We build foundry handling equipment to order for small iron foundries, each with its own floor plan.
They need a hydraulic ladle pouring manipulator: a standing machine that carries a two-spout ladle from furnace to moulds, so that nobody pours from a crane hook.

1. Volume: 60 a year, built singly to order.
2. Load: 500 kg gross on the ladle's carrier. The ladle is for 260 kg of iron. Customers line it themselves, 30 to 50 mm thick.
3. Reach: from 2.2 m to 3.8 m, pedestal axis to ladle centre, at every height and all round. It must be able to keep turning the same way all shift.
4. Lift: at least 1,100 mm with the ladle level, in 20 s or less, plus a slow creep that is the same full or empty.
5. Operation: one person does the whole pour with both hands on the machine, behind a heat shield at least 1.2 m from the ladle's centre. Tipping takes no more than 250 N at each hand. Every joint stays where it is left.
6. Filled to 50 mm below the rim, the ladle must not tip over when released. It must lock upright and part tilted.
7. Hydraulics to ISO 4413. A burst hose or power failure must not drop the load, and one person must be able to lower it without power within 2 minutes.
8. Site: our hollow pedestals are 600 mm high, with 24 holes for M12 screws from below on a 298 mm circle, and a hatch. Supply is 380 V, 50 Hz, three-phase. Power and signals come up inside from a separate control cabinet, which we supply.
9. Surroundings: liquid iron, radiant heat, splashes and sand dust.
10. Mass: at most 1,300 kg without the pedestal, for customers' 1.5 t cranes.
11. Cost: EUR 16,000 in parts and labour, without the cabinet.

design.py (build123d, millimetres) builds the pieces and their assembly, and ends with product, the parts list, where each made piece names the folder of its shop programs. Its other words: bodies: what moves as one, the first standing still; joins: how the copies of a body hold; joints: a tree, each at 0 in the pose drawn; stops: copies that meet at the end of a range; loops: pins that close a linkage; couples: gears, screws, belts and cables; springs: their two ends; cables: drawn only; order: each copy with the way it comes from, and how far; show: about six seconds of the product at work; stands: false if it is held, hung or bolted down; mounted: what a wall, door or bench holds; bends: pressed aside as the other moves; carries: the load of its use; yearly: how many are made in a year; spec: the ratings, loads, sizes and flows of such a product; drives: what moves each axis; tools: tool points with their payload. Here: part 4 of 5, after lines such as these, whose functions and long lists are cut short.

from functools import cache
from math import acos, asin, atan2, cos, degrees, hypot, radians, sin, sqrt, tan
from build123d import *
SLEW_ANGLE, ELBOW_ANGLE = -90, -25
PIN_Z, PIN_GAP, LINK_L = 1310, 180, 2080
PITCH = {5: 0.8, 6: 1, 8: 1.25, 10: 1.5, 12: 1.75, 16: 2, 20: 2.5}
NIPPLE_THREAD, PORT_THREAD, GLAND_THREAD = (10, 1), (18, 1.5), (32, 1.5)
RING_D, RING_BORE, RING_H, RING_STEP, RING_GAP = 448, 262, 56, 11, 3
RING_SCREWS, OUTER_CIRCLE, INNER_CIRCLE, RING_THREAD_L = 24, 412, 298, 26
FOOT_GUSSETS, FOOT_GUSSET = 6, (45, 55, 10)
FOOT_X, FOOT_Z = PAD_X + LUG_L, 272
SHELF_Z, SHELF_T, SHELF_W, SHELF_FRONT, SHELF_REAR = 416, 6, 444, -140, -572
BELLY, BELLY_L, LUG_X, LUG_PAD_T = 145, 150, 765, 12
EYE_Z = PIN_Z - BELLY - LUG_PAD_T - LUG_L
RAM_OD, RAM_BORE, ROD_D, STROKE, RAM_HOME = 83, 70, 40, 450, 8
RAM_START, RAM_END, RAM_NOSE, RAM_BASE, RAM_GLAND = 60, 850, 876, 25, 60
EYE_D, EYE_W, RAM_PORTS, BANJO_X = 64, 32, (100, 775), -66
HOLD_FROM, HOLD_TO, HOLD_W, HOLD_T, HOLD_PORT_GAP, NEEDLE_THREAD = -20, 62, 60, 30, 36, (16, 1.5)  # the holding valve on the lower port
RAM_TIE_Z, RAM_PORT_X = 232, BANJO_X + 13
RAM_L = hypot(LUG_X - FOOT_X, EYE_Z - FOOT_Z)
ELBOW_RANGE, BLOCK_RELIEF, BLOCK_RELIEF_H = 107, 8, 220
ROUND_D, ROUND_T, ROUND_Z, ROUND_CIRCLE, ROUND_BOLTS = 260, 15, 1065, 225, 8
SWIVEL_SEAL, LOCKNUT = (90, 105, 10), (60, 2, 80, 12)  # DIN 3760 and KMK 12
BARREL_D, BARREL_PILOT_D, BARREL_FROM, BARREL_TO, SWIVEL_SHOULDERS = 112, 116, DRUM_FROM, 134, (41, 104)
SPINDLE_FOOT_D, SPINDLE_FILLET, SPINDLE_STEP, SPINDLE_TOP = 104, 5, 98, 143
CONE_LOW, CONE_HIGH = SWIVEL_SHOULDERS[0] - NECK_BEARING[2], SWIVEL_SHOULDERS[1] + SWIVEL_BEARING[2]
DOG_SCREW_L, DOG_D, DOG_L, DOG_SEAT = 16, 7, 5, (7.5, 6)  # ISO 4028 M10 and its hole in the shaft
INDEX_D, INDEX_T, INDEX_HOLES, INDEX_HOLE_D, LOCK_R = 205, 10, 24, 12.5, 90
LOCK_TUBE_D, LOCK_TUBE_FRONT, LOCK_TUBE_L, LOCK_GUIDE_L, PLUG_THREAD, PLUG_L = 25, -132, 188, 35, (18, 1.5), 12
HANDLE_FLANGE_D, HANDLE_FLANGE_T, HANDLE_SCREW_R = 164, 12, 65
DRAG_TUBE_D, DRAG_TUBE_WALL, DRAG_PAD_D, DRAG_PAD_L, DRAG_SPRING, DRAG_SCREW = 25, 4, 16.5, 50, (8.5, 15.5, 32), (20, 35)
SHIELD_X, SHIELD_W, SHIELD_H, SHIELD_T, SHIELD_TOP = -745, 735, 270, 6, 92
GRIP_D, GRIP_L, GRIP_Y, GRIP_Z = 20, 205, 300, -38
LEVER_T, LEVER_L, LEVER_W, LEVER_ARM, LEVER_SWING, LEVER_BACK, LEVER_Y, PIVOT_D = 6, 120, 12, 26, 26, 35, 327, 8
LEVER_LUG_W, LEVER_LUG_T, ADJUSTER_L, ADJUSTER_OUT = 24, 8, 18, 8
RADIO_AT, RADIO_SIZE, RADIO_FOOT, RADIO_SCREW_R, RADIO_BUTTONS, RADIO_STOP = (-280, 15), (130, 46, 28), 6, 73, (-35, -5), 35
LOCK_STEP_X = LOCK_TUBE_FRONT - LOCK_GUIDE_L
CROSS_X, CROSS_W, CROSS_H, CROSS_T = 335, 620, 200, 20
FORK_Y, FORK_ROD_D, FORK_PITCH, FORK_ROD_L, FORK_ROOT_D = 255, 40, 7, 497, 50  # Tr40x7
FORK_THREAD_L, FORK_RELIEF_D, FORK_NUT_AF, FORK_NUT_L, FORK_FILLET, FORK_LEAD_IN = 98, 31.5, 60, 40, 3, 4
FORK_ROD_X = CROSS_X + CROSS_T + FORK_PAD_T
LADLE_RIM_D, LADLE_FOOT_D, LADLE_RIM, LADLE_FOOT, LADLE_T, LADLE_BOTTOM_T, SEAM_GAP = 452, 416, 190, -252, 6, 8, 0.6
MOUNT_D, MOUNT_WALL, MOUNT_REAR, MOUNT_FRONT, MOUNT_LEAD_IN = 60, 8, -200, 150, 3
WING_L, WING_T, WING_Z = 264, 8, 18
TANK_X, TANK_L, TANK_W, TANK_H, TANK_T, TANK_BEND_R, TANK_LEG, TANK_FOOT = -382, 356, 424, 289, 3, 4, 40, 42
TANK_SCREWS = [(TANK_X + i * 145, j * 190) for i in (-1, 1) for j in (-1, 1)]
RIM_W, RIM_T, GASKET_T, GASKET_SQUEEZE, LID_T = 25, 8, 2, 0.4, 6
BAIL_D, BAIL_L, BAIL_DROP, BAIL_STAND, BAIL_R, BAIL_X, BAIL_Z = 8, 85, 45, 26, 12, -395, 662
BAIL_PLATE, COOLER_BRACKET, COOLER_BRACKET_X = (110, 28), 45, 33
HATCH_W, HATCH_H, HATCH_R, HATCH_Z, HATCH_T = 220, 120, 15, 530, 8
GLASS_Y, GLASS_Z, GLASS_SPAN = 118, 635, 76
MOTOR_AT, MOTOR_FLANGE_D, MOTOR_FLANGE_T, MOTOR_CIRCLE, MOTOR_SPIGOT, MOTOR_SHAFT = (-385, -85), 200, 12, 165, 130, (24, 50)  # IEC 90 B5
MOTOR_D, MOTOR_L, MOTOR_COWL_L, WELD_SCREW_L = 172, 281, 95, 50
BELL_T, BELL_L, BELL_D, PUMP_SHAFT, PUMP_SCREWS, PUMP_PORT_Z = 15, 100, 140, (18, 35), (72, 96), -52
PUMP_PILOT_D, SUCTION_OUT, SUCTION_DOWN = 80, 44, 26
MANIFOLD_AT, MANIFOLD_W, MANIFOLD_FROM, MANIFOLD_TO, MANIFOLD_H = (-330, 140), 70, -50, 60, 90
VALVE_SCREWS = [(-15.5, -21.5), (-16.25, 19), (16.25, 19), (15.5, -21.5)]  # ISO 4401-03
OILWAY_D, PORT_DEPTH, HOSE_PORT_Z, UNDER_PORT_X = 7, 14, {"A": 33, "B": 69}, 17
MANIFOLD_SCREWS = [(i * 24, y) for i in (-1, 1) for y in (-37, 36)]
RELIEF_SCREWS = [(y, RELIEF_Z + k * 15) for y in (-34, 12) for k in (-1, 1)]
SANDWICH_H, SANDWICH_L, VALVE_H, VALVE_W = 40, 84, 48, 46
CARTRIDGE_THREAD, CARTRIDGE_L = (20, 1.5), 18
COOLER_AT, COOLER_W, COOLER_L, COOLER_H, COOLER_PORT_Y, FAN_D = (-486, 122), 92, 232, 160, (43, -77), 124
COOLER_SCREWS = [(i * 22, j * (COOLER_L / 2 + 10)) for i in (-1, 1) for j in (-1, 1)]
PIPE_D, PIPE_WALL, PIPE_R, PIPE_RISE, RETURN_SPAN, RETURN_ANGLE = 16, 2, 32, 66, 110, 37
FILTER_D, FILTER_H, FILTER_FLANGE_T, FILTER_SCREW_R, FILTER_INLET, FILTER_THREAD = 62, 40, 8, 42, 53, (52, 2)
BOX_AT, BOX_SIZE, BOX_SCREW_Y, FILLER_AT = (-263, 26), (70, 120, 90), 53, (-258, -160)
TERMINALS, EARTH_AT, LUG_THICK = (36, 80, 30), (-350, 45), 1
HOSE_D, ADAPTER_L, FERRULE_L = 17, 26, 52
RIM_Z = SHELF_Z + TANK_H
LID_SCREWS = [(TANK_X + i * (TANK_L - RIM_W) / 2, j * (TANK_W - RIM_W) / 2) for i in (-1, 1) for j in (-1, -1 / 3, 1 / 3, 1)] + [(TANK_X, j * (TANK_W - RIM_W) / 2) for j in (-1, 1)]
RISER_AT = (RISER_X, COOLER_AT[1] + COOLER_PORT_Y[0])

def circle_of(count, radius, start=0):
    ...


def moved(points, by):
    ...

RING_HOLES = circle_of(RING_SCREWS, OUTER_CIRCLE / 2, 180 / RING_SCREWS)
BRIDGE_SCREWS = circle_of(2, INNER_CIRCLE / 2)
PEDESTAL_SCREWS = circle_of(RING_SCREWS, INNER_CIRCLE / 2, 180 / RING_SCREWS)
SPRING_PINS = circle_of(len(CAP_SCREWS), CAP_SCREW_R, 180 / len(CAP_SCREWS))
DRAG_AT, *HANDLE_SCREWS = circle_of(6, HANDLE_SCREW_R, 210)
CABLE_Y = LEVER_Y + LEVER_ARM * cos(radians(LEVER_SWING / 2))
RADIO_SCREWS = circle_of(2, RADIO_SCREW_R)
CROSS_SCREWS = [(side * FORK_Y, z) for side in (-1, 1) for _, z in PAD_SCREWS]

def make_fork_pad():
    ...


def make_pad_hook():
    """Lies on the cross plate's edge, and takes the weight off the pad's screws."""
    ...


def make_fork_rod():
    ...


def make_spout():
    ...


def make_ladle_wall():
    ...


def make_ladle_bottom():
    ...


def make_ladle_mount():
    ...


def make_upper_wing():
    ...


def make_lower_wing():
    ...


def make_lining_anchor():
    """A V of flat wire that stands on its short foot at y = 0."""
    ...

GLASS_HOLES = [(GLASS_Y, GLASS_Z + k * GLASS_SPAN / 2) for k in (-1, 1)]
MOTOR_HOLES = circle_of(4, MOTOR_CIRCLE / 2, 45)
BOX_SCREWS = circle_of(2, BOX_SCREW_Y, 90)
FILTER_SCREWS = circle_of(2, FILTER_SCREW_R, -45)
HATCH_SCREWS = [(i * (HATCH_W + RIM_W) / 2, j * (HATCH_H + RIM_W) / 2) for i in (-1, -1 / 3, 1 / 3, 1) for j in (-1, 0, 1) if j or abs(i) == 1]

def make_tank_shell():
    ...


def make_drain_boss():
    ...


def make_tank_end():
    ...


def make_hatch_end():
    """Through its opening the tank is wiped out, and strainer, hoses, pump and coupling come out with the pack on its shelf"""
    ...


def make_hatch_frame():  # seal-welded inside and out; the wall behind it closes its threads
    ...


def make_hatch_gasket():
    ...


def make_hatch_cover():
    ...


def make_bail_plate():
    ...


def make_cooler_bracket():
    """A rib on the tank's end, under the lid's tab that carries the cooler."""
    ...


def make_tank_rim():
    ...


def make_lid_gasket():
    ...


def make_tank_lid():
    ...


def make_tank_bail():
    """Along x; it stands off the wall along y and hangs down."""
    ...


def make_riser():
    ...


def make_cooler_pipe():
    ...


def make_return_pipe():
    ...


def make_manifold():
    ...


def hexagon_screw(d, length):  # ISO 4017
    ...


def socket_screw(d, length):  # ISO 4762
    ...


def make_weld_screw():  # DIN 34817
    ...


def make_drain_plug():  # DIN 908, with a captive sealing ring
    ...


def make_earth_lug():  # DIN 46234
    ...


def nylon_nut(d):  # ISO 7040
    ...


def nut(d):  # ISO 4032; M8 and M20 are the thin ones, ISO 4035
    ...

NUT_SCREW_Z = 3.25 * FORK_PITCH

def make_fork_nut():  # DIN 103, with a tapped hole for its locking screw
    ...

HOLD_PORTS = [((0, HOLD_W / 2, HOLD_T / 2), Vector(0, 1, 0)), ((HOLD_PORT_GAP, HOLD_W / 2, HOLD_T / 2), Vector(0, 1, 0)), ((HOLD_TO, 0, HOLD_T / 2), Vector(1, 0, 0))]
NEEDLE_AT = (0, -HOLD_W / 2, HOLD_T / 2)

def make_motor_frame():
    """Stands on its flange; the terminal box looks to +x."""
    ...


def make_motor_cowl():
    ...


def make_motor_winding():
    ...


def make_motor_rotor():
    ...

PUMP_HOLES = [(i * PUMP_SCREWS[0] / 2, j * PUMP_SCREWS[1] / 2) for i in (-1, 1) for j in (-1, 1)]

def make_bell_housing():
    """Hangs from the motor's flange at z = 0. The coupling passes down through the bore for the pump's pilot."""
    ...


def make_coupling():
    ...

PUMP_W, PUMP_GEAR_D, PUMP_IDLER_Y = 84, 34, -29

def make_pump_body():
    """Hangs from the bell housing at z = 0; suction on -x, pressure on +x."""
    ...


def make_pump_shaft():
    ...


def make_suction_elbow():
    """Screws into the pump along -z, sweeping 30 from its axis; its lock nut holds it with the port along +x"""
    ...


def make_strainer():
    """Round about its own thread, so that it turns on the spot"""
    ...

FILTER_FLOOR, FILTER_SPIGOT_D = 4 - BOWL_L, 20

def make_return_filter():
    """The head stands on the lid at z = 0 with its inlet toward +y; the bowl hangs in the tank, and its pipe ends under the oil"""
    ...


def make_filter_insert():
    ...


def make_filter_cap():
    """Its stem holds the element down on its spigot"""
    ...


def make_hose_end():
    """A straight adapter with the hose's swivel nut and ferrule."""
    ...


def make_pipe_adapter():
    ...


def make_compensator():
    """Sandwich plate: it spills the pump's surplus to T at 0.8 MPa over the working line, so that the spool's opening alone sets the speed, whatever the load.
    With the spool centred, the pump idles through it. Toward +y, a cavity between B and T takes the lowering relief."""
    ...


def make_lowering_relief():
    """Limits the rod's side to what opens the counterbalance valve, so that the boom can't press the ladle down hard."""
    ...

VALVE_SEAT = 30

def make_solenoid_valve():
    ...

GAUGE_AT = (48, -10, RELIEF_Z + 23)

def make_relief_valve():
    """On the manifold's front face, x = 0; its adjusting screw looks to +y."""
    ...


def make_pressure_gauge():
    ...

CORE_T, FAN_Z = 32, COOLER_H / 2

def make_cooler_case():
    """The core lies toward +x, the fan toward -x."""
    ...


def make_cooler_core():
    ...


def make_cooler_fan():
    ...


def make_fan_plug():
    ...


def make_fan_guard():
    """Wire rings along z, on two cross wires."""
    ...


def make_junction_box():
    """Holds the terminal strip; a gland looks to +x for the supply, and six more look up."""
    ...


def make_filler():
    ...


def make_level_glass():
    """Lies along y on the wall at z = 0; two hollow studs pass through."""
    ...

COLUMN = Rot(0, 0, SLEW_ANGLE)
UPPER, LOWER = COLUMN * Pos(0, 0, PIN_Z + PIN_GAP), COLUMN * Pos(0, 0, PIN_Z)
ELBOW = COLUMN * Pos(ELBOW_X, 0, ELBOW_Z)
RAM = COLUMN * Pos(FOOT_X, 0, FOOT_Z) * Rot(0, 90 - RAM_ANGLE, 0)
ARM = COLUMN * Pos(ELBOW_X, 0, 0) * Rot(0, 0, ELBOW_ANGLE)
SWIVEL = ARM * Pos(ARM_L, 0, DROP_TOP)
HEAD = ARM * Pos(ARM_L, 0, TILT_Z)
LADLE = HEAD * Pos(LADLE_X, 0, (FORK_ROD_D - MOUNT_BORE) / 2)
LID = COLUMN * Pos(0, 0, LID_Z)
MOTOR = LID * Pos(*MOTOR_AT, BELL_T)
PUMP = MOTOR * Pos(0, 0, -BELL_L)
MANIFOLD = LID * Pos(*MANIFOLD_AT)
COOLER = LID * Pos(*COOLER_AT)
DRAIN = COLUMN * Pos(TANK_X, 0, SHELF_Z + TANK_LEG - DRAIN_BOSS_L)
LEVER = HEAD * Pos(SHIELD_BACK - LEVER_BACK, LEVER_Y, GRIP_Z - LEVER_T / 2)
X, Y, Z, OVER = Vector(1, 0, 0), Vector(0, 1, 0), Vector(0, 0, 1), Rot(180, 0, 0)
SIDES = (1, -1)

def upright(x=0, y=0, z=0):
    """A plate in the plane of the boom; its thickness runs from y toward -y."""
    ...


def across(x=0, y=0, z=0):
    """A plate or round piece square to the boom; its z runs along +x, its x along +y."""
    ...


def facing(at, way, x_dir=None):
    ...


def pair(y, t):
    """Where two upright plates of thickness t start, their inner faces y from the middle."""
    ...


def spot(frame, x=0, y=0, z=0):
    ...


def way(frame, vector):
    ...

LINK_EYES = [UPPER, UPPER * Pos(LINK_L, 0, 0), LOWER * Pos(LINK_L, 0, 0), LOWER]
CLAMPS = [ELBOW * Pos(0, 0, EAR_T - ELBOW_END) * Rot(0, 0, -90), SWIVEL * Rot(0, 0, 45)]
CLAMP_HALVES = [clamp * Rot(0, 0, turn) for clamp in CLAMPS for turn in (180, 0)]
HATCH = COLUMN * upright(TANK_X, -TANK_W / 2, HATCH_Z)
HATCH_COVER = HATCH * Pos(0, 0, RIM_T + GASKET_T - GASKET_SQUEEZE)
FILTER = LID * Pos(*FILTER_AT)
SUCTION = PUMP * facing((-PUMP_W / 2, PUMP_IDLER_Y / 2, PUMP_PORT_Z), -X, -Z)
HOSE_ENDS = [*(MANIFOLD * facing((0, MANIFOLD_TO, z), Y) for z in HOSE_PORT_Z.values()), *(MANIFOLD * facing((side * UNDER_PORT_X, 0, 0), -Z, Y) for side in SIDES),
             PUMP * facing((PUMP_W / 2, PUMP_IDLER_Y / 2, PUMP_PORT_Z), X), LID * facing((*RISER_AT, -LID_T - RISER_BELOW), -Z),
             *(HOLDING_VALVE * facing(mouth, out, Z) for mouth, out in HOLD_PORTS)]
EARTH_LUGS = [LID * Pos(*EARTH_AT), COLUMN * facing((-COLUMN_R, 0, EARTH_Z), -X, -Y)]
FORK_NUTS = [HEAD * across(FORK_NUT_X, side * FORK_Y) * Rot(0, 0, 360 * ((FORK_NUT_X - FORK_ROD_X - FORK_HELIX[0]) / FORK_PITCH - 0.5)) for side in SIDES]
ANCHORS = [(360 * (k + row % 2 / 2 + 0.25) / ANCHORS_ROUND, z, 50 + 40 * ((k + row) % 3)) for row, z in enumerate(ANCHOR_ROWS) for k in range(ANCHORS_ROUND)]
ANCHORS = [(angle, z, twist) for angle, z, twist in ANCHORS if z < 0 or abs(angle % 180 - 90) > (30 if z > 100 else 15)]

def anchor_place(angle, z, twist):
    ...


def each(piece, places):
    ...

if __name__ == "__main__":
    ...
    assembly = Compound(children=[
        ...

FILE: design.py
        *each(hexagon_screw(16, 40), [HEAD * across(CROSS_X, y, z) * OVER for y, z in CROSS_SCREWS]),  # Pad screw
        *each(make_fork_pad(), [HEAD * across(CROSS_X + CROSS_T, side * FORK_Y) for side in SIDES]),  # Fork pad
        *each(make_pad_hook(), [HEAD * Pos(CROSS_X + CROSS_T, side * FORK_Y, CROSS_H / 2) for side in SIDES]),  # Pad hook
        *each(make_fork_rod(), [HEAD * across(FORK_ROD_X, side * FORK_Y) for side in SIDES]),  # Fork rod
        *each(make_fork_nut(), FORK_NUTS),  # Fork nut
        LADLE * make_ladle_wall(),  # Ladle wall-1
        LADLE * Pos(0, 0, LADLE_FOOT - LADLE_BOTTOM_T) * make_ladle_bottom(),  # Ladle bottom-1
        *each(make_spout(), [LADLE * Rot(0, 0, turn) for turn in (0, 180)]),  # Spout
        *each(make_ladle_mount(), [LADLE * across(MOUNT_REAR, side * FORK_Y) for side in SIDES]),  # Ladle mount
        *each(make_upper_wing(), [LADLE * Rot(0, 0, turn) * Pos(0, 0, WING_Z) for turn in (0, 180)]),  # Upper wing
        *each(make_lower_wing(), [LADLE * Rot(0, 0, turn) * Pos(0, 0, -WING_Z - WING_T) for turn in (0, 180)]),  # Lower wing
        *each(make_lining_anchor(), [anchor_place(*anchor) for anchor in ANCHORS]),  # Lining anchor
        COLUMN * upright(TANK_X, 0, SHELF_Z) * make_tank_shell(),  # Tank shell-1
        COLUMN * Pos(TANK_X, 0, SHELF_Z) * Rot(0, 0, 180) * across(0, -TANK_W / 2) * make_tank_end(),  # Tank end-1
        COLUMN * across(TANK_X, -TANK_W / 2, SHELF_Z) * make_hatch_end(),  # Hatch end-1
        HATCH * make_hatch_frame(),  # Hatch frame-1
        HATCH * Pos(0, 0, RIM_T - GASKET_SQUEEZE / 2) * make_hatch_gasket(),  # Hatch gasket-1
        HATCH_COVER * make_hatch_cover(),  # Hatch cover-1
        *each(hexagon_screw(6, 16), [HATCH_COVER * Pos(x, y, HATCH_T) for x, y in HATCH_SCREWS]),  # Hatch screw
        *each(make_cooler_bracket(), [LID * across(COOLER_AT[0] + side * COOLER_BRACKET_X - TANK_T / 2, TANK_W / 2, -LID_T) for side in SIDES]),  # Cooler bracket
        DRAIN * make_drain_boss(),  # Drain boss-1
        DRAIN * OVER * make_drain_plug(),  # Drain plug-1
        COLUMN * Pos(0, 0, RIM_Z) * make_tank_rim(),  # Tank rim-1
        *each(make_bail_plate(), [COLUMN * upright(BAIL_X, y, BAIL_Z) for y in pair(TANK_W / 2, TANK_T)]),  # Bail plate
        *each(make_tank_bail(), [COLUMN * Pos(BAIL_X, side * (TANK_W / 2 + TANK_T), BAIL_Z) * Rot(0, 0, 90 - 90 * side) for side in SIDES]),  # Tank bail
        *each(hexagon_screw(10, 25), [COLUMN * Pos(x, y, SHELF_Z - SHELF_T) * OVER for x, y in TANK_SCREWS]),  # Tank bolt
        *each(nylon_nut(10), [COLUMN * Pos(x, y, SHELF_Z + TANK_T) for x, y in TANK_SCREWS] + [MOTOR * Pos(x, y, MOTOR_FLANGE_T) for x, y in MOTOR_HOLES]),  # Nut
        *each(nut(10), [COLUMN * across(TANK_X + TANK_L / 2 - TANK_T, y, z) * OVER for y, z in GLASS_HOLES]),  # Glass nut
        COLUMN * across(TANK_X + TANK_L / 2, GLASS_Y, GLASS_Z) * make_level_glass(),  # Level glass-1
        COLUMN * Pos(0, 0, RIM_Z + RIM_T - GASKET_SQUEEZE / 2) * make_lid_gasket(),  # Lid gasket-1
        LID * Pos(0, 0, -LID_T) * make_tank_lid(),  # Tank lid-1
        *each(hexagon_screw(8, 16), [LID * Pos(x, y) for x, y in LID_SCREWS]),  # Lid screw
        *each(hexagon_screw(8, 20), [MANIFOLD * Pos(x, y, -LID_T) * OVER for x, y in MANIFOLD_SCREWS]),  # Manifold screw
        LID * Pos(*FILLER_AT) * make_filler(),  # Filler-1
        MOTOR * make_motor_frame(),  # Motor frame-1
        MOTOR * make_motor_cowl(),  # Motor cowl-1
        MOTOR * make_motor_winding(),  # Motor stator-1
        MOTOR * make_motor_rotor(),  # Motor rotor-1
        *each(make_weld_screw(), [MOTOR * Pos(x, y, -BELL_T - LID_T) * OVER for x, y in MOTOR_HOLES]),  # Motor bolt
        MOTOR * make_bell_housing(),  # Bell housing-1
        MOTOR * make_coupling(),  # Coupling-1
        PUMP * make_pump_body(),  # Pump body-1
        PUMP * make_pump_shaft(),  # Pump shaft-1
        *each(socket_screw(8, 30), [PUMP * Pos(x, y, -16) * OVER for x, y in PUMP_HOLES]),  # Pump screw
        SUCTION * make_suction_elbow(),  # Suction elbow-1
        SUCTION * facing((SUCTION_DOWN, 0, SUCTION_OUT), X) * make_strainer(),  # Strainer-1
        MANIFOLD * make_manifold(),  # Manifold-1
        *each(make_hose_end(), HOSE_ENDS),  # Hose end
        MANIFOLD * Pos(0, 0, MANIFOLD_H) * make_compensator(),  # Compensator-1
        MANIFOLD * facing((0, SANDWICH_L / 2, MANIFOLD_H + SANDWICH_H / 2), Y) * make_lowering_relief(),  # Lowering relief-1
        MANIFOLD * Pos(0, 0, MANIFOLD_H + SANDWICH_H) * make_solenoid_valve(),  # Solenoid valve-1
        *each(socket_screw(5, 80), [MANIFOLD * Pos(x, y, MANIFOLD_H + SANDWICH_H + VALVE_SEAT) for x, y in VALVE_SCREWS]),  # Valve screw
        MANIFOLD * Pos(MANIFOLD_W / 2, 0, 0) * make_relief_valve(),  # Relief valve-1
        *each(socket_screw(6, 30), [MANIFOLD * across(MANIFOLD_W / 2 + 20, y, z) for y, z in RELIEF_SCREWS]),  # Relief screw
        MANIFOLD * Pos(MANIFOLD_W / 2, 0, 0) * Pos(GAUGE_AT) * make_pressure_gauge(),  # Pressure gauge-1
        COOLER * make_cooler_case(),  # Cooler case-1
        COOLER * make_cooler_core(),  # Cooler core-1
        COOLER * make_cooler_fan(),  # Cooler fan-1
        COOLER * make_fan_plug(),  # Fan plug-1
        COOLER * across(-COOLER_W / 2, 0, FAN_Z) * OVER * make_fan_guard(),  # Fan guard-1
        *each(hexagon_screw(6, 10), [COOLER * Pos(x, y, 3) for x, y in COOLER_SCREWS]),  # Cooler screw
        LID * Pos(*RISER_AT) * make_riser(),  # Riser-1
        *each(make_pipe_adapter(), [COOLER * Pos(0, y, COOLER_H) for y in COOLER_PORT_Y] + [LID * Pos(*RISER_AT, COOLER_H), FILTER * Pos(0, FILTER_INLET, FILTER_H)]),  # Pipe adapter
        COOLER * Pos(0, COOLER_PORT_Y[0], COOLER_H + ADAPTER_L - 14) * make_cooler_pipe(),  # Cooler pipe-1
        COOLER * Pos(0, COOLER_PORT_Y[1], COOLER_H + ADAPTER_L - 14) * Rot(0, 0, RETURN_ANGLE) * make_return_pipe(),  # Return pipe-1
        FILTER * make_return_filter(),  # Return filter-1
        FILTER * Pos(0, 0, FILTER_FLOOR) * make_filter_insert(),  # Filter insert-1
        FILTER * Pos(0, 0, FILTER_H) * make_filter_cap(),  # Filter cap-1
        *each(socket_screw(6, 16), [FILTER * Pos(x, y, FILTER_FLANGE_T) for x, y in FILTER_SCREWS]),  # Filter screw
        LID * Pos(*BOX_AT) * make_junction_box(),  # Junction box-1
        *each(socket_screw(5, 16), [LID * Pos(x, y, 10) for x, y in moved(BOX_SCREWS, BOX_AT)]),  # Box screw
        *each(make_earth_lug(), EARTH_LUGS),  # Earth lug
        *each(hexagon_screw(6, 8), [lug * Pos(0, 0, LUG_THICK) for lug in EARTH_LUGS]),  # Earth screw
    ])


# ---------------------------------------------------------------- the product

S235, S355, CRMO, C45 = "mild steel S235", "structural steel S355", "alloy steel 42CrMo4", "steel C45"
YELLOW, BLACK, BLUE, ORANGE, GREY = "#f5ac00 paint", "#26282a paint", "#0b6bcb paint", "#f58a1f paint", "#474c50 paint"


def made(material, finish, *names, **more):
    return {name: {"folder": name.lower().replace(" ", "_"), "material": material, "finish": finish, **more} for name in names}


def bought(name, finish, grams, material="steel", threads=None, **more):
    return {"bought": name, "finish": finish, "material": material, "grams": grams, **({"threads": threads} if threads else {}), **more}


def standard(name, finish="zinc steel"):
    return {"bought": name, "finish": finish}


def thread(male, size, start, direction, length):
    d, pitch = size if isinstance(size, tuple) else (size, PITCH[size])
    return {"male": male, "d": d, "pitch": pitch, "from": list(Vector(start)), "to": list(Vector(start) + direction * length)}


def stud(size, length):
    return [thread(True, size, (0, 0, 0), -Z, length)]


def n(name, *numbers):
    """Copies of a piece by number."""
    return [f"{name}-{k}" for k in numbers]


def first(name, count, start=1):
    return n(name, *range(start, start + count))


def ones(*names):
    return [f"{name}-1" for name in names]


def join(kind, copies, *others):
    return [[a, b, kind] for a in ([copies] if isinstance(copies, str) else copies) for b in others]


def put(copies, frame=None, direction=None, travel=0):
    copies = [copies] if isinstance(copies, str) else copies
    return {"put": copies, **({"from": way(frame, direction), "travel": travel} if frame is not None else {})}


def put_round(copies, frame, *moves):
    """For copies that leave their place by several straight moves."""
    return {"put": copies, "path": [way(frame, move) for move in moves]}


def screw_on(k):
    return {**put(f"Fork nut-{k}", ARM, X, 90), "lead": FORK_PITCH, "at": spot(FORK_NUTS[k - 1])}


def clamp_copies(start):
    return [copy for name in ("Drag clamp", "Clamp spring", "Clamp screw", "Clamp nut") for copy in first(name, 2, start)]


def close_clamp(frame, start):
    """The sprung screws that draw a drag clamp's halves together."""
    return [put(first("Clamp screw", 2, start), frame, Y, 80),
            *(put_round(n(name, start + k), frame, -Y * off, X * 120 * side) for name, off in (("Clamp spring", 35), ("Clamp nut", 14)) for k, side in enumerate(SIDES))]


def group(name, *steps):
    return {"group": name, "steps": list(steps)}


def hinge(name, on, moves, frame, axis, **more):
    return {"name": name, "type": "hinge", "on": on, "moves": moves, "at": spot(frame), "axis": way(frame, axis), **more}


def via(body, frame, point, direction):
    return [body, spot(frame, *point), way(frame, Vector(direction).normalized())]


def lift_at(stroke):
    """The boom's angle when the rod has run out by stroke."""
    foot, eye = hypot(FOOT_X, PIN_Z - FOOT_Z), hypot(LUG_X, PIN_Z - EYE_Z)
    angle = lambda length: degrees(acos((foot**2 + eye**2 - length**2) / (2 * foot * eye)))
    return angle(RAM_L + stroke) - angle(RAM_L)


PAYLOAD_KG, RELIEF_BAR = 500, 95  # the payload is what the fork may carry in all; this ladle's lining and melt weigh about 305 kg
LOCK_RATIO = 2 * LEVER_ARM * sin(radians(LEVER_SWING / 2)) / LEVER_SWING
SLEWING_RING, SLIP_RING_UNIT = "four-point ball slewing ring 262 x 448 x 56, 40 balls, sealed, drilled to order", "slip ring 4 x 25 A and 8 x 5 A, 400 V, with keyed 12-pole socket and plug"
CYLINDER, PUMP_MOTOR = "hydraulic cylinder 70/40 x 450, double acting, 16 MPa, with sealed maintenance-free spherical eyes GE 30", "three-phase motor IEC 90L B5, 1.5 kW 380 V 3.7 A 1400 rpm, with thermal protector"
GEAR_PUMP, OIL_COOLER = "gear pump 6 cm3, 20 MPa, group 2", "oil cooler 20 L/min with fan 380 V 38 W"
ANCHOR_COPIES = first("Lining anchor", len(ANCHORS))
CYLINDER_COPIES = ones("Cylinder barrel", "Piston rod", "Rod eye", "Piston seal") + first("Rod seal", 2)

PIECES = {
    **made(S355, YELLOW, "Base flange", "Column pipe", "Foot gusset", "Roof plate", "Roof gusset", "Cheek", "Keeper cheek", "Cheek rib", "Tie bar", "Column pad", "Lug", "Keeper lug",
           "Link boss", "Upper web", "Lower web", "Link flange", "Belly flange", "Link diaphragm", "Belly diaphragm", "Lug pad", "Block side", "Keeper side", "Block front", "Ear",
           "Arm root", "Arm web", "Arm top", "Arm front", "Arm bottom", "Root diaphragm", "Knee diaphragm", "Round flange", "Swivel flange", "Swivel barrel", "Drop cap", "Drop tube", "Foot plate",
           "Sleeve plate", "Saddle", "Sleeve", "Front cap", "Lock hub", "Lock tube", "Lock stay"),

    **made(S355, YELLOW, "Swivel spindle", threads=[thread(True, LOCKNUT[:2], (0, 0, SPINDLE_TOP), -Z, SPINDLE_TOP - CONE_HIGH + 1)]),
    **made(S235, YELLOW, "Shelf", "Shelf rail", "Left brace", "Right brace", "Keeper", "Elbow cap", "Elbow cover", "Lock disc", "Drag tube", "Handle tube", "Handle collar", "Grip", "Lever lug"),
    **made(S235, YELLOW, "Handle flange", threads=[thread(False, DRAG_SCREW[0], (*DRAG_AT, HANDLE_FLANGE_T), -Z, HANDLE_FLANGE_T)]),
    **made(S235, YELLOW, "Shield", threads=[thread(False, 8, (CABLE_Y, GRIP_Z, SHIELD_T), -Z, SHIELD_T)] + [thread(False, 5, (x, y, SHIELD_T), -Z, SHIELD_T) for x, y in moved(RADIO_SCREWS, RADIO_AT)]),
    **made(CRMO, YELLOW, "Link pin", "Heel pin", "Cylinder pin", "Tilt shaft"),
    **made(C45, YELLOW, "Index disc"),
    **made(C45, "steel", "Elbow spacer", "Swivel spacer"),
    **made(CRMO, "steel", "Elbow pin", "Lock pin"),
    **made("steel DC01", "steel", "Tilt shim"),
    **made("TPU", "#e39400 plastic", "Elbow buffer"),
    **made("phenolic laminate", "#6b4423 plastic", "Drag pad"),
    **made(C45, "blackened steel", "Manifold"),
    **made("phosphor bronze", "bronze", "Link bush", "Drag clamp"),
    **made("spring steel", "steel", "Lock spring"),
    **made(S235, "zinc steel", "Slip ring bridge", "Lock lever", "Cooler pipe"),
    **made(S235, "blackened steel", "Return pipe"),
    **made(S355, BLACK, "Fork hub", "Cross plate", "End plate", "Fork pad", "Pad hook", "Fork rod"),
    **made(S235, BLACK, "Ladle wall", "Ladle bottom", "Spout", "Ladle mount", "Upper wing", "Lower wing"),
    **made("stainless steel 304", "#55585a paint", "Lining anchor"),
    **made(S235, BLUE, "Tank shell", "Tank end", "Tank rim", "Tank bail", "Tank lid", "Riser", "Drain boss", "Hatch end", "Hatch frame", "Hatch cover", "Bail plate", "Cooler bracket"),
    **made("rubber NBR", "black rubber", "Lid gasket", "Hatch gasket"),
    "Slewing ring inner": bought(SLEWING_RING, YELLOW, 15200, threads=[thread(False, 5, (x, y, RING_H - RING_STEP), -Z, 14) for x, y in BRIDGE_SCREWS]
                                 + [thread(False, 12, (x, y, 0), Z, RING_THREAD_L) for x, y in PEDESTAL_SCREWS]),
    "Slewing ring outer": bought(SLEWING_RING, YELLOW, 17800, threads=[thread(False, 12, (x, y, RING_H), -Z, RING_THREAD_L) for x, y in RING_HOLES]),
    "Slip ring stator": bought(SLIP_RING_UNIT, "aluminium", 500, "aluminium"),
    "Slip ring rotor": bought(SLIP_RING_UNIT, "aluminium", 800, "aluminium"),
    "Slip ring plug": bought(SLIP_RING_UNIT, "aluminium", 70, "aluminium"),
    "Column gland": bought("cable gland M32 x 1.5", "black plastic", 35, "PA6", stud(GLAND_THREAD, 10)),
    "Cylinder barrel": bought(CYLINDER, BLUE, 13500, threads=[thread(False, PORT_THREAD, (RAM_PORT_X, 0, z), X, PORT_DEPTH) for z in RAM_PORTS]),
    "Piston rod": bought(CYLINDER, "chrome", 10300),
    "Rod eye": bought(CYLINDER, YELLOW, 1000),
    "Piston seal": bought(CYLINDER, "black rubber", 12, "rubber NBR"),
    "Rod seal": bought(CYLINDER, "black rubber", 8, "rubber NBR"),
    "Check valve": bought("counterbalance valve for banjo mounting, set to 12 MPa, pilot ratio 4.5, with a cavity for a manual bypass", "blackened steel", 1000,
                          threads=[thread(False, PORT_THREAD, mouth, -out, PORT_DEPTH) for mouth, out in HOLD_PORTS] + [thread(False, NEEDLE_THREAD, NEEDLE_AT, Y, PORT_DEPTH)]),
    "Hollow screw": bought("hollow screw M18 x 1.5 with two bonded seals", "zinc steel", 90, threads=[thread(True, PORT_THREAD, (0, 0, -HOLD_T), -Z, 12)]),
    "Lowering valve": bought("manual lowering valve, needle cartridge M16 x 1.5 with knob and 0.8 mm orifice", "zinc steel", 90, threads=stud(NEEDLE_THREAD, 12)),
    "Link shim": bought("pin shim 50 x 80, picked from 0.5 to 2.5 thick", "steel", 35),
    "Eye shim": bought("shim ring DIN 988 30 x 42, picked from 1 to 2 thick", "steel", 8),
    "Clamp spring": bought("disc spring stack, 14 nests of three DIN 2093 A 10, free length 24.5, 980 N as fitted", "blackened steel", 10, "spring steel"),
    "Drag spring": bought("die spring ISO 10243 16 x 38, 72 N/mm, free length 38", "steel", 22, "spring steel"),
    "Buffer screw": bought("flanged button head screw ISO 7380-2 M6 x 16", "zinc steel", 5, threads=stud(6, 16)),
    "Transmitter": bought("crane radio transmitter IP65 with its own batteries, two-step hold-to-run up and down, and latching stop", "#f0b400 plastic", 160, "PA6-GF30"),
    "Banjo": bought("banjo hose end DN10 with hollow screw M18 x 1.5", "zinc steel", 190, threads=stud(PORT_THREAD, 12)),
    "Cylinder tie": bought("cable tie 8 x 400", "white plastic", 4, "PA6", flexible=True),
    "Elbow cone": bought("tapered roller bearing 32013", "steel", 460),
    "Elbow cup": bought("tapered roller bearing 32013", "steel", 170),
    "Elbow seal": bought("lip seal DIN 3760 80 x 100 x 10", "black rubber", 40, "rubber NBR"),
    "Elbow shim": bought("shim ring DIN 988 50 x 62 x 0.5", "steel", 4),
    "Neck cone": bought("tapered roller bearing 32915", "steel", 360),
    "Neck cup": bought("tapered roller bearing 32915", "steel", 150),
    "Swivel cone": bought("tapered roller bearing 32012", "steel", 430),
    "Swivel cup": bought("tapered roller bearing 32012", "steel", 160),
    "Swivel seal": bought("lip seal DIN 3760 90 x 105 x 10", "black rubber", 35, "rubber FKM"),
    "Grease cap": bought("hub grease cap 95 mm, deep-drawn, vented", "zinc steel", 120),
    "Tilt cone": bought("tapered roller bearing 32912", "steel", 200),
    "Tilt cup": bought("tapered roller bearing 32912", "steel", 90),
    "Tilt seal": bought("lip seal DIN 3760 58 x 72 x 8", "black rubber", 18, "rubber FKM"),
    "Wedge washer": bought("wedge-lock washer pair DIN 25201-4 M16, glued together", "zinc steel", 7),
    **{name: bought("set screw with dog point ISO 4028 M10 x 16", "blackened steel", 7, threads=stud(10, DOG_SCREW_L - DOG_L)) for name in ("Dog screw", "Peg screw")},
    "Locknut": bought("self-locking slotted nut KMK 12, M60 x 2", "steel", 170, threads=[thread(False, LOCKNUT[:2], (0, 0, 0), Z, LOCKNUT[3])]),
    "Key": bought("parallel key DIN 6885 A 12 x 8 x 63", "steel", 45),
    "Spring pin": bought("slotted spring pin ISO 8752 6 x 22", "blackened steel", 3, "spring steel"),
    "Grease nipple": bought("grease nipple DIN 71412 M10 x 1", "zinc steel", 7, threads=stud(NIPPLE_THREAD, 6)),
    "Pivot screw": bought("shoulder screw ISO 7379 8 x M6", "blackened steel", 9, threads=stud(6, LEVER_LUG_T)),
    "Lock adjuster": bought("Bowden cable adjuster M18 x 1.5", "zinc steel", 35, threads=stud(PLUG_THREAD, PLUG_L)),
    "Lever adjuster": bought("Bowden cable adjuster M8", "blackened steel", 12, threads=stud(8, ADJUSTER_L)),
    "Fork nut": bought("hexagon lock nut Tr40 x 7 with M10 locking screw", BLACK, 620, threads=[thread(False, 10, (0, FORK_NUT_AF / 2, NUT_SCREW_Z), -Y, 10)]),
    "Level glass": bought("oil level gauge 76 mm, M10 studs", "aluminium", 150, "aluminium", [thread(True, 10, (x, y, 0), -Z, 15) for x, y in circle_of(2, GLASS_SPAN / 2, 90)]),
    "Drain plug": bought("screw plug DIN 908 M18 x 1.5 with NBR sealing ring", "zinc steel", 30, threads=stud(PORT_THREAD, 12)),
    "Return filter": bought("tank-top return filter 25 L/min with O-ring and 0.17 MPa bypass, M18 x 1.5", "#2b2d30 paint", 400, "aluminium",
                            [thread(False, FILTER_THREAD, (0, 0, FILTER_H), -Z, PORT_DEPTH), thread(False, PORT_THREAD, (0, FILTER_INLET, FILTER_H), -Z, PORT_DEPTH)]),
    "Filter insert": bought("return filter insert 40 x 110, glass fibre, 10 um absolute", "white plastic", 60, "PA6"),
    "Filter cap": bought("screw cap M52 x 2 of the return filter, with O-ring", "black plastic", 60, "PA6-GF30", stud(FILTER_THREAD, 12)),
    "Earth lug": bought("ring terminal DIN 46234 M6, 4 mm2", "tin", 2, "copper"),
    "Filler": bought("filler breather M22 x 1.5", "chrome", 90, threads=stud((22, 1.5), 10)),
    "Motor frame": bought(PUMP_MOTOR, GREY, 9500, "cast iron"),
    "Motor cowl": bought(PUMP_MOTOR, GREY, 700),
    "Motor stator": bought(PUMP_MOTOR, "copper", 8500, "copper"),
    "Motor rotor": bought(PUMP_MOTOR, "steel", 5300),
    "Bell housing": bought("bell housing IEC 90 B5 to pump group 2", "aluminium", 1900, "aluminium", [thread(False, 8, (x, y, -BELL_L), Z, 15) for x, y in PUMP_HOLES]),
    "Coupling": bought("jaw coupling size 24, keyed bores 24 and 18", "aluminium", 300, "aluminium"),
    "Pump body": bought(GEAR_PUMP, "aluminium", 2400, "aluminium", [thread(False, PORT_THREAD, (side * PUMP_W / 2, PUMP_IDLER_Y / 2, PUMP_PORT_Z), -X * side, PORT_DEPTH) for side in SIDES]),
    "Pump shaft": bought(GEAR_PUMP, "steel", 300),
    "Suction elbow": bought("adjustable elbow M18 x 1.5, male to female, with lock nut and O-ring", "zinc steel", 170,
                            threads=stud(PORT_THREAD, 12) + [thread(False, PORT_THREAD, (SUCTION_DOWN, 0, SUCTION_OUT), -X, PORT_DEPTH)]),
    "Strainer": bought("suction strainer 25 L/min, M18 x 1.5", "zinc steel", 180, threads=stud(PORT_THREAD, 12)),
    "Hose end": bought("hose end DN10 with adapter M18 x 1.5", "zinc steel", 120, threads=stud(PORT_THREAD, 12)),
    "Pipe adapter": bought("cutting-ring adapter 16 mm, M18 x 1.5", "chrome", 90, threads=stud(PORT_THREAD, 12)),
    "Compensator": bought("three-way pressure compensator, sandwich valve ISO 4401-03, 0.8 MPa, with load shuttle and a cavity from B to T", BLUE, 1000, "cast iron",
                          [thread(False, CARTRIDGE_THREAD, (0, SANDWICH_L / 2, SANDWICH_H / 2), -Y, CARTRIDGE_L + 1)]),
    "Lowering relief": bought("relief valve cartridge M20 x 1.5, set to 2.5 MPa", "zinc steel", 100, threads=stud(CARTRIDGE_THREAD, CARTRIDGE_L)),
    "Solenoid valve": bought("proportional 4/3 solenoid valve ISO 4401-03, centred with P shut and A and B to T, 0 to 8 L/min, 24 V 30 W", "#1c1d1f paint", 2000, "cast iron"),
    "Relief valve": bought("subplate relief valve, set to 9.5 MPa", "#1d4f8f paint", 1500, "cast iron", [thread(False, (14, 1.5), GAUGE_AT, -Z, 14)]),
    "Pressure gauge": bought("pressure gauge 63 mm, 16 MPa, M14 x 1.5", "chrome", 200, threads=stud((14, 1.5), 12)),
    "Cooler case": bought(OIL_COOLER, ORANGE, 1800, threads=[thread(False, PORT_THREAD, (0, y, COOLER_H), -Z, PORT_DEPTH) for y in COOLER_PORT_Y]),
    "Cooler core": bought(OIL_COOLER, "#2b2d30 paint", 1200, "aluminium"),
    "Cooler fan": bought(OIL_COOLER, "black plastic", 550, "aluminium"),
    "Fan plug": bought(OIL_COOLER, "black plastic", 30, "PA6"),
    "Fan guard": bought(OIL_COOLER, "chrome", 50),
    "Junction box": bought("junction box IP65 with 12 terminals 400 V 24 A, earth bar and seven glands", "#2b2d30 paint", 650, "aluminium"),
    "Ring screw": bought("hexagon flange screw DIN 6921 M12 x 40, class 10.9", YELLOW, 54, threads=stud(12, 40)),
    "Bridge screw": standard("ISO10642 M5x16"),
    "Slip ring screw": standard("ISO4762 M5x12"),
    "Keeper screw": standard("ISO4017 M8x20", YELLOW),
    "Elbow screw": standard("ISO4017 M8x25", YELLOW),
    "Flange bolt": standard("ISO4017 M12x45", YELLOW),
    "Flange nut": standard("ISO4032 M12", YELLOW),
    "Foot screw": standard("ISO4762 M10x30", YELLOW),
    "Cap screw": standard("ISO10642 M6x20", YELLOW),
    "Set screw": standard("ISO4026 M10x10", "blackened steel"),
    "Fork screw": standard("ISO4017 M16x40", BLACK),
    "Pad screw": standard("ISO4017 M16x40", BLACK),
    "Adjuster nut": standard("ISO4035 M8"),
    "Tank bolt": standard("ISO4017 M10x25"),
    "Nut": standard("ISO7040 M10"),
    "Glass nut": standard("ISO4032 M10"),
    "Lid screw": standard("ISO4017 M8x16"),
    "Manifold screw": standard("ISO4017 M8x20"),
    "Motor bolt": bought("weld screw DIN 34817 M10 x 50, unplated", "steel", 42, threads=stud(10, WELD_SCREW_L)),
    "Earth screw": standard("ISO4017 M6x8"),
    "Pump screw": standard("ISO4762 M8x30"),
    "Valve screw": standard("ISO4762 M5x80", "blackened steel"),
    "Relief screw": standard("ISO4762 M6x30", "blackened steel"),
    "Cooler screw": standard("ISO4017 M6x10"),
    "Box screw": standard("ISO4762 M5x16"),
    "Clamp screw": standard("ISO4762 M5x70", "blackened steel"),
    "Clamp nut": standard("ISO7040 M5"),
    "Drag screw": standard("ISO4026 M20x35", YELLOW),
    "Drag nut": standard("ISO4035 M20", YELLOW),
    "Handle screw": standard("ISO4017 M10x25", YELLOW),
    "Transmitter screw": standard("ISO4762 M5x12", YELLOW),
    "Hatch screw": standard("ISO4017 M6x16"),
    "Filter screw": standard("ISO4762 M6x16"),
}

BODIES = {
    "base": ones("Slewing ring inner", "Slip ring bridge", "Slip ring stator") + first("Bridge screw", 2) + first("Slip ring screw", 2),
    "column": ones("Slewing ring outer", "Slip ring rotor", "Slip ring plug", "Base flange", "Column pipe", "Roof plate", "Cheek", "Keeper cheek", "Tie bar", "Column pad", "Lug", "Keeper lug", "Shelf", "Left brace", "Right brace",
                   "Column gland", "Link pin", "Heel pin", "Cylinder pin", "Tank shell", "Tank rim", "Level glass", "Lid gasket", "Tank lid", "Filler", "Motor frame", "Motor cowl", "Motor stator", "Bell housing",
                   "Pump body", "Suction elbow", "Strainer", "Manifold", "Compensator", "Solenoid valve", "Relief valve", "Pressure gauge", "Cooler case", "Cooler core", "Cooler fan", "Fan plug", "Fan guard", "Riser",
                   "Lowering relief", "Cooler pipe", "Return pipe", "Junction box", "Drain boss", "Drain plug", "Return filter", "Filter insert", "Filter cap",
                   "Tank end", "Hatch end", "Hatch frame", "Hatch gasket", "Hatch cover")
    + first("Ring screw", RING_SCREWS) + first("Foot gusset", FOOT_GUSSETS) + first("Roof gusset", 2) + first("Cheek rib", 4) + first("Shelf rail", 2) + n("Keeper", 1, 4, 5) + n("Keeper screw", 1, 2, 7, 8, 9, 10)
    + n("Grease nipple", 1, 4) + first("Hatch screw", len(HATCH_SCREWS)) + first("Tank bail", 2) + first("Tank bolt", 4) + first("Nut", 8) + first("Lid screw", len(LID_SCREWS)) + first("Motor bolt", 4) + first("Pump screw", 4)
    + first("Hose end", 6) + first("Valve screw", 4) + first("Relief screw", 4) + first("Cooler screw", 4) + first("Pipe adapter", 4) + first("Manifold screw", 4)
    + [copy for name in ("Box screw", "Glass nut", "Earth lug", "Earth screw", "Filter screw", "Bail plate", "Cooler bracket") for copy in first(name, 2)],
    "pump drive": ones("Motor rotor", "Coupling", "Pump shaft"),
    "lower link": n("Link boss", 3, 4) + first("Link bush", 4, 5) + first("Link shim", 4, 5) + first("Lower web", 2) + first("Belly diaphragm", 2) + ones("Belly flange", "Lug pad")
    + ["Link flange-3", "Lug-2", "Keeper lug-2", "Cylinder pin-2", "Keeper-6"] + n("Keeper screw", 11, 12),
    "upper link": n("Link boss", 1, 2) + first("Link bush", 4) + first("Link shim", 4) + first("Upper web", 2) + first("Link flange", 2) + first("Link diaphragm", 2),
    "barrel": ones("Cylinder barrel", "Check valve", "Hollow screw", "Lowering valve", "Banjo", "Cylinder tie") + first("Rod seal", 2) + first("Hose end", 3, 7) + first("Eye shim", 2),
    "rod": ones("Piston rod", "Rod eye", "Piston seal") + first("Eye shim", 2, 3),
    "elbow block": ones("Block side", "Keeper side", "Block front", "Elbow pin", "Elbow cap", "Elbow cover", "Elbow shim", "Peg screw") + first("Ear", 2) + first("Elbow screw", 12) + first("Elbow spacer", 2) + first("Elbow cone", 2)
    + n("Link pin", 2, 3) + n("Keeper", 2, 3) + first("Keeper screw", 4, 3) + n("Grease nipple", 2, 3) + first("Elbow buffer", 4) + first("Buffer screw", 8) + clamp_copies(1),
    "outer arm": ones("Arm root", "Arm top", "Arm front", "Arm bottom", "Root diaphragm", "Knee diaphragm", "Round flange", "Swivel flange", "Swivel barrel", "Swivel seal", "Neck cup", "Swivel cup", "Grease cap")
    + first("Arm web", 2) + first("Elbow cup", 2) + first("Elbow seal", 2) + first("Flange bolt", ROUND_BOLTS) + first("Flange nut", ROUND_BOLTS) + n("Grease nipple", 5, 7),
    "drop arm": ones("Locknut", "Swivel spindle", "Swivel spacer", "Neck cone", "Swivel cone", "Drop cap", "Drop tube", "Foot plate", "Sleeve plate", "Sleeve", "Front cap", "Tilt shim", "Index disc")
    + first("Foot screw", 8) + first("Saddle", 2) + first("Tilt cup", 2) + first("Tilt seal", 2) + first("Cap screw", 12) + first("Spring pin", len(SPRING_PINS)) + n("Peg screw", 2, 3) + clamp_copies(3) + ["Grease nipple-6"],
    "ladle": ones("Tilt shaft", "Lock hub", "Lock disc", "Lock tube", "Lock spring", "Lock adjuster", "Handle tube", "Handle flange", "Shield", "Lever adjuster", "Lever lug", "Pivot screw", "Fork hub",
                  "Cross plate", "End plate", "Wedge washer", "Fork screw", "Dog screw", "Adjuster nut", "Ladle wall", "Ladle bottom",
                  "Lock stay", "Drag tube", "Drag pad", "Drag spring", "Drag screw", "Drag nut", "Transmitter")
    + [copy for name in ("Tilt cone", "Key", "Handle collar", "Transmitter screw", "Grip", "Fork pad", "Pad hook", "Fork rod", "Fork nut", "Spout", "Ladle mount", "Upper wing", "Lower wing") for copy in first(name, 2)]
    + first("Handle screw", len(HANDLE_SCREWS)) + first("Pad screw", 4) + first("Set screw", 3) + ANCHOR_COPIES,
    "lock lever": ones("Lock lever"),
    "lock pin": ones("Lock pin"),
}

# Welds are MAG fillets, on the boxes in half-open corners, and groove welds at the arm's knee, the swivel flange and the drop cap.
# The anchors are tacked by TIG; the welds of drop cap and fork are crack-tested.
# Screws of the ring, arm and fork are class 10.9. Screws without a lock nut go in with thread locker, and those in the tank's lid with thread sealant.
# Bell housing and manifold are bedded on the lid in flange sealant; the ladle's black is a 600 C silicone paint.
JOINS = [
    *join("weld", ones("Base flange", "Roof plate", "Column pad", "Shelf", "Left brace", "Right brace"), "Column pipe-1"),
    *join("weld", first("Foot gusset", FOOT_GUSSETS), "Column pipe-1", "Base flange-1"),
    *join("weld", first("Roof gusset", 2), "Column pipe-1", "Roof plate-1"),
    *join("weld", ones("Cheek", "Keeper cheek"), "Roof plate-1", "Tie bar-1"),
    *join("weld", n("Cheek rib", 1, 2), "Roof plate-1", "Cheek-1"),
    *join("weld", n("Cheek rib", 3, 4), "Roof plate-1", "Keeper cheek-1"),
    *join("weld", ones("Lug", "Keeper lug"), "Column pad-1"),
    *join("weld", "Shelf rail-1", "Shelf-1", "Left brace-1"),
    *join("weld", "Shelf rail-2", "Shelf-1", "Right brace-1"),
    *join("weld", first("Link diaphragm", 2), "Link flange-1", *first("Upper web", 2)),
    *join("weld", first("Upper web", 2), *first("Link flange", 2)),
    *join("weld", first("Upper web", 2) + first("Link flange", 2), *n("Link boss", 1, 2)),
    *join("weld", first("Belly diaphragm", 2), "Belly flange-1", *first("Lower web", 2)),
    *join("weld", first("Lower web", 2), "Belly flange-1", "Link flange-3"),
    *join("weld", first("Lower web", 2) + ["Belly flange-1", "Link flange-3"], *n("Link boss", 3, 4)),
    *join("weld", ["Belly flange-1", "Lug-2", "Keeper lug-2"], "Lug pad-1"),
    *[[f"Link bush-{k + 1}", f"Link boss-{k // 2 + 1}", "press"] for k in range(8)],
    *join("weld", ones("Block side", "Keeper side"), "Block front-1", *first("Ear", 2)),
    *join("weld", first("Ear", 2), "Block front-1"),
    *join("weld", ones("Root diaphragm", "Knee diaphragm"), "Arm bottom-1", *first("Arm web", 2)),
    *join("weld", first("Arm web", 2), "Arm bottom-1", "Arm top-1", "Arm front-1"),
    *join("weld", first("Arm web", 2) + ones("Arm bottom"), "Arm root-1", "Round flange-1"),
    *join("weld", "Arm top-1", "Arm root-1", "Arm front-1"),
    *join("weld", "Arm front-1", "Round flange-1"),
    *join("press", first("Elbow cup", 2) + first("Elbow seal", 2), "Arm root-1"),
    *join("weld", "Swivel flange-1", "Swivel barrel-1"),
    *join("press", ones("Neck cup", "Swivel cup", "Swivel seal", "Grease cap"), "Swivel barrel-1"),
    *join("press", first("Elbow cone", 2), "Elbow pin-1"),
    *join("press", ones("Neck cone", "Swivel cone"), "Swivel spindle-1"),
    *join("weld", ones("Swivel spindle", "Drop tube"), "Drop cap-1"),
    *join("weld", "Drop tube-1", "Foot plate-1"),
    *join("weld", first("Saddle", 2), "Sleeve-1", "Sleeve plate-1"),
    *join("press", first("Tilt cone", 2) + ones("Fork hub"), "Tilt shaft-1"),
    ["Tilt seal-1", "Front cap-1", "press"], ["Tilt seal-2", "Index disc-1", "press"],
    *join("press", first("Spring pin", len(SPRING_PINS)), "Index disc-1", "Sleeve-1"),
    *join("weld", ones("Lock hub", "Lock tube"), "Lock disc-1", "Lock stay-1"),
    *join("weld", "Drag tube-1", "Lock disc-1"),
    *join("weld", "Handle tube-1", *first("Handle collar", 2)),
    *join("weld", "Handle collar-2", "Handle flange-1"),
    *join("weld", ones("Handle collar", "Lever lug") + first("Grip", 2), "Shield-1"),
    *join("weld", "Fork hub-1", "Cross plate-1"),
    *[[f"{name}-{k}", f"Fork pad-{k}", "weld"] for name in ("Fork rod", "Pad hook") for k in (1, 2)],
    *join("weld", ones("Ladle bottom") + first("Spout", 2) + first("Upper wing", 2) + first("Lower wing", 2) + ANCHOR_COPIES, "Ladle wall-1"),
    *[[f"{wing_name}-{k}", f"Ladle mount-{k}", "weld"] for wing_name in ("Upper wing", "Lower wing") for k in (1, 2)],
    *join("weld", ones("Tank end", "Hatch end"), "Tank shell-1", "Tank rim-1"),
    *join("weld", ones("Tank rim", "Drain boss"), "Tank shell-1"),
    *join("weld", ["Bail plate-1", *first("Cooler bracket", 2)], "Tank end-1"),
    *join("weld", ["Bail plate-2", "Hatch frame-1"], "Hatch end-1"),
    *[[f"Tank bail-{k}", f"Bail plate-{k}", "weld"] for k in (1, 2)],
    *join("weld", ones("Riser") + first("Motor bolt", 4), "Tank lid-1"),
    # A union nut drives a cutting ring into each pipe, and can be undone
    *join("crimp", "Cooler pipe-1", *n("Pipe adapter", 1, 3)),
    *join("crimp", "Return pipe-1", "Pipe adapter-2"),
    *join("tie", "Cylinder tie-1", "Cylinder barrel-1"),
]

JOINTS = [
    # The ring's own friction, some 300 N m under load, keeps the boom where it is left.
    hinge("slew", "base", "column", COLUMN * Pos(0, 0, RING_H / 2), Z),
    hinge("lift", "column", "lower link", LOWER, -Y, range=[round(lift_at(-RAM_HOME), 2), round(lift_at(STROKE - RAM_HOME), 2)]),
    hinge("upper pivot", "column", "upper link", UPPER, -Y),
    hinge("block pivot", "lower link", "elbow block", LINK_EYES[2], -Y),
    hinge("cylinder foot", "column", "barrel", RAM, -Y),
    {**hinge("stroke", "barrel", "rod", RAM * Pos(0, 0, RAM_END), Z, range=[-RAM_HOME, STROKE - RAM_HOME]), "type": "slide"},
    hinge("elbow", "elbow block", "outer arm", ELBOW, Z, range=[-ELBOW_RANGE - ELBOW_ANGLE, ELBOW_RANGE - ELBOW_ANGLE], holds_by=["Drag clamp-1", "Arm root-1"]),
    hinge("swivel", "outer arm", "drop arm", SWIVEL * Pos(0, 0, sum(SWIVEL_SHOULDERS) / 2), Z, holds_by=["Drag clamp-3", "Swivel barrel-1"]),
    hinge("tilt", "drop arm", "ladle", HEAD, X, after={"lift": 15, "lever": LEVER_SWING}, holds_by=["Lock pin-1", "Index disc-1"]),
    # The hand only squeezes the lever; the lock's spring draws it back through the cable.
    hinge("lever", "ladle", "lock lever", LEVER, Z, range=[0, LEVER_SWING], holds_by="hand"),
    {**hinge("lock", "ladle", "lock pin", HEAD * Pos(LOCK_STEP_X, LOCK_R), -X, range=[0, round(LOCK_RATIO * LEVER_SWING, 2)]), "type": "slide"},
    hinge("pump", "column", "pump drive", MOTOR, Z),
]

ORDER = [
    put(ones("Slewing ring inner", "Slewing ring outer")),
    put("Slip ring bridge-1", COLUMN, Z, 20),
    put(first("Bridge screw", 2), COLUMN, Z, 20),
    group("column",
          put("Column pipe-1"), put("Base flange-1", COLUMN, -Z, 30), put(first("Foot gusset", FOOT_GUSSETS), COLUMN, Z, 60), put("Roof plate-1", COLUMN, Z, 30),
          put(first("Roof gusset", 2), COLUMN, -X, 60), put("Cheek-1", COLUMN, Z, 30), put("Tie bar-1", COLUMN, -Y, 30), put("Keeper cheek-1", COLUMN, -Y, 30), put(first("Cheek rib", 4), COLUMN, Z, 60),
          put("Column pad-1", COLUMN, X, 40), put(ones("Lug", "Keeper lug"), COLUMN, X, 40), put("Shelf-1", COLUMN, -X, 60), put(first("Shelf rail", 2), COLUMN, -Z, 30),
          put(ones("Left brace", "Right brace"), COLUMN, -X, 200)),
    put("@column", COLUMN, Z, 140),
    *[put_round(first("Ring screw", 4, 4 * k + 1), COLUMN, Z * 42, X.rotate(Axis.Z, 30 + 60 * k) * 450) for k in range(FOOT_GUSSETS)],
    # The supply's plug is let down through the gland's hole, and mated below the ring; the gland then goes on over the cable's free end.
    put(ones("Slip ring stator", "Slip ring rotor", "Slip ring plug"), COLUMN, -Z, 225),
    put(first("Slip ring screw", 2), COLUMN, -Z, 55),
    put("Column gland-1", COLUMN, -X, 20),
    put("Earth lug-2", COLUMN, -X, 10), put("Earth screw-2", COLUMN, -X, 15),
    # Each fork is measured, and its shims are stuck on with grease.
    group("lower link",
          put("Belly flange-1"), put(first("Belly diaphragm", 2), COLUMN, Z, 30), put(first("Lower web", 2), COLUMN, Z, 200), put("Link flange-3", COLUMN, Z, 30), put("Link boss-3", COLUMN, X, 80),
          put("Link boss-4", COLUMN, -X, 80), put("Lug pad-1", COLUMN, -Z, 30), put(["Lug-2", "Keeper lug-2"], COLUMN, -Z, 30), put(n("Link bush", 5, 7), COLUMN, Y, 60), put(n("Link bush", 6, 8), COLUMN, -Y, 60),
          put(n("Link shim", 5, 7), COLUMN, Y, 10), put(n("Link shim", 6, 8), COLUMN, -Y, 10)),
    put("@lower link", COLUMN, X, 260),
    put("Heel pin-1", COLUMN, Y, 240),
    group("upper link",
          put("Link flange-1"), put(first("Link diaphragm", 2), COLUMN, Z, 30), put(first("Upper web", 2), COLUMN, Z, 120), put("Link flange-2", COLUMN, Z, 30), put("Link boss-1", COLUMN, -X, 80),
          put("Link boss-2", COLUMN, X, 80), put(n("Link bush", 1, 3), COLUMN, Y, 60), put(n("Link bush", 2, 4), COLUMN, -Y, 60),
          put(n("Link shim", 1, 3), COLUMN, Y, 10), put(n("Link shim", 2, 4), COLUMN, -Y, 10)),
    put("@upper link", COLUMN, Z, 140),
    put("Link pin-1", COLUMN, Y, 240),
    group("elbow block", put("Block front-1"), put("Block side-1", COLUMN, Y, 30), put("Keeper side-1", COLUMN, -Y, 30), put(first("Ear", 2), COLUMN, X, 30),
          put(first("Elbow buffer", 4), COLUMN, X, 180), put(first("Buffer screw", 8), COLUMN, X, 40)),
    put("@elbow block", COLUMN, X, 160),
    put(n("Link pin", 2, 3), COLUMN, Y, 240),
    group("cylinder",
          put(CYLINDER_COPIES), put("Check valve-1", RAM, -X, 20), put("Hollow screw-1", RAM, -X, 50), put("Lowering valve-1", RAM, -Y, 15), put(n("Hose end", 7, 8), RAM, Y, 15), put("Hose end-9", RAM, Z, 15),
          put("Banjo-1", RAM, -X, 14), put(n("Eye shim", 1, 3), RAM, Y, 10), put(n("Eye shim", 2, 4), RAM, -Y, 10)),
    put("@cylinder", RAM, X, 200),
    put(first("Cylinder pin", 2), COLUMN, Y, 110),
    put(first("Keeper", 4), COLUMN, -Z, 10), put("Keeper-5", COLUMN, -X, 10), put("Keeper-6", COLUMN, Z, 10),
    put(first("Keeper screw", 12), COLUMN, -Y, 25),
    put(first("Grease nipple", 4), COLUMN, -Y, 10),
    group("outer arm",
          put("Arm bottom-1"), put(ones("Root diaphragm", "Knee diaphragm"), ARM, Z, 30), put("Arm web-1", ARM, Y, 30), put("Arm web-2", ARM, -Y, 30), put("Arm top-1", ARM, Z + X, 60), put("Arm front-1", ARM, X, 30),
          put("Arm root-1", ARM, -X, 80), put("Round flange-1", ARM, -Z, 30), put("Grease nipple-5", ARM, -X, 10),
          put(["Elbow cup-1", "Elbow cone-1"], ARM, -Z, 50), put(["Elbow cup-2", "Elbow cone-2"], ARM, Z, 40), put("Elbow seal-1", ARM, -Z, 25), put("Elbow seal-2", ARM, Z, 15)),
    put("Drag clamp-1", COLUMN, X, 160), put_round(ones("Peg screw"), COLUMN, Z * 18, X * 180),
    put_round(["@outer arm"], COLUMN, Z * 2.5, X * 160),
    put("Elbow spacer-1", COLUMN, -Z, 50), put("Elbow spacer-2", COLUMN, Z, 50), put("Elbow pin-1", COLUMN, Z, 300), put("Elbow cap-1", COLUMN, -Z, 20), put(first("Elbow screw", 8, 5), COLUMN, -Z, 30),
    put("Elbow shim-1", COLUMN, Z, 10), put("Elbow cover-1", COLUMN, Z, 20), put(first("Elbow screw", 4), COLUMN, Z, 30),
    put("Drag clamp-2", COLUMN, X, 140), *close_clamp(CLAMPS[0], 1),
    group("swivel housing",
          put("Swivel barrel-1"), put("Swivel flange-1", ARM, Z, 130), put("Grease nipple-7", ARM, -X, 10), put(ones("Neck cup", "Neck cone"), ARM, -Z, 45), put("Swivel seal-1", ARM, -Z, 15)),
    group("drop arm",
          put("Drop cap-1"), put("Swivel spindle-1", ARM, Z, 45), put("Drop tube-1", ARM, -Z, 50), put("Foot plate-1", ARM, -Z, 30), put("Swivel spacer-1", ARM, Z, 150),
          put("@swivel housing", ARM, Z, 150), put(ones("Swivel cup", "Swivel cone"), ARM, Z, 45), put("Locknut-1", ARM, Z, 20), put("Grease cap-1", ARM, Z, 20),
          *[step for k in (2, 3) for step in (group(f"clamp half {k}", put(f"Drag clamp-{k + 1}"), put(f"Peg screw-{k}", ARM, Z, 20)), put(f"@clamp half {k}", CLAMP_HALVES[k], Y, 140))],
          *close_clamp(CLAMPS[1], 3)),
    put("@drop arm", ARM, -Z, 130),
    *[put_round(first(name, ROUND_BOLTS // 2, start), ARM, lift, Y * 200 * side) for name, lift in (("Flange bolt", -Z * 50), ("Flange nut", Z * 16)) for start, side in zip((1, 5), SIDES)],
    group("tilt head",
          put("Sleeve-1"), put(first("Saddle", 2), ARM, Z, 60), put("Sleeve plate-1", ARM, Z, 30), put("Grease nipple-6", ARM, Y, 50), put("Tilt shaft-1", ARM, X, 380),
          put(["Tilt cup-1", "Tilt cone-1"], ARM, X, 260), put(["Tilt cup-2", "Tilt cone-2"], ARM, -X, 140), put("Tilt shim-1", ARM, X, 240),
          group("front cap", put("Front cap-1"), put("Tilt seal-1", ARM, -X, 15)), put("@front cap", ARM, X, 240), put(first("Cap screw", 6), ARM, X, 25),
          group("index disc", put("Index disc-1"), put("Tilt seal-2", ARM, X, 15)), put("@index disc", ARM, -X, 120), put(first("Cap screw", 6, 7), ARM, -X, 25),
          put(first("Spring pin", len(SPRING_PINS)), ARM, -X, 25), put(first("Key", 2), ARM, Y, 10)),
    put("@tilt head", ARM, -Z, 40),
    put_round(n("Foot screw", 2, 3, 5, 8), ARM, Z * 35, Y * 200), put_round(n("Foot screw", 1, 4, 6, 7), ARM, Z * 35, -Y * 200),
    group("lock",
          put("Lock hub-1"), put("Lock disc-1", ARM, -X, 20), put("Drag tube-1", ARM, X, 80), put("Lock stay-1", ARM, X, 30), put("Lock tube-1", ARM, Y, 30),
          put("Lock pin-1", ARM, -X, 205), put("Lock spring-1", ARM, -X, 140), put("Lock adjuster-1", ARM, -X, 15)),
    put("@lock", ARM, -X, 110),
    put("Dog screw-1", ARM, -Y, 20),
    group("handle",
          put("Handle tube-1"), put("Handle collar-1", ARM, -X, 30), put("Handle collar-2", ARM, X, 30), put("Handle flange-1", ARM, X, 30), put("Shield-1", ARM, -X, 30),
          put(first("Grip", 2) + ones("Lever lug"), ARM, -X, 30), put("Adjuster nut-1", ARM, X, 10), put("Lever adjuster-1", ARM, X, 22), put("Lock lever-1", ARM, Z, 20), put("Pivot screw-1", ARM, Z, 20),
          put("Transmitter-1", ARM, -X, 220), put(first("Transmitter screw", 2), ARM, -X, 40)),
    put("@handle", ARM, -X, 130),
    put(first("Handle screw", len(HANDLE_SCREWS)), ARM, -X, 30),
    put("Drag pad-1", ARM, -X, 105), put("Drag spring-1", ARM, -X, 55), put("Drag screw-1", ARM, -X, 20), put("Drag nut-1", ARM, -X, 25),
    group("cross plate", put("Cross plate-1"), put("Fork hub-1", ARM, -X, 40)),
    put("@cross plate", ARM, X, 110),
    put("End plate-1", ARM, X, 15), put("Wedge washer-1", ARM, X, 10), put("Fork screw-1", ARM, X, 45), put("Set screw-3", ARM, Y, 15),
    *[step for k in (1, 2) for step in (group(f"prong {k}", put(f"Fork rod-{k}"), put(f"Fork pad-{k}", ARM, -X, 25), put(f"Pad hook-{k}", ARM, -X, 25)), put(f"@prong {k}", ARM, X, 40))],
    put(first("Pad screw", 4), ARM, -X, 45),
    group("ladle",
          put("Ladle wall-1"), put("Ladle bottom-1", ARM, -Z, 30), put(["Upper wing-1", "Lower wing-1"], ARM, Y, 50), put(["Upper wing-2", "Lower wing-2"], ARM, -Y, 50),
          put("Ladle mount-1", ARM, Y, 30), put("Ladle mount-2", ARM, -Y, 30), put("Spout-1", ARM, Y, 40), put("Spout-2", ARM, -Y, 40), put(ANCHOR_COPIES, ARM, Z, 30)),
    put("@ladle", ARM, X, 450),
    *[step for k in (1, 2) for step in (screw_on(k), put(f"Set screw-{k}", FORK_NUTS[k - 1], Y, 15))],
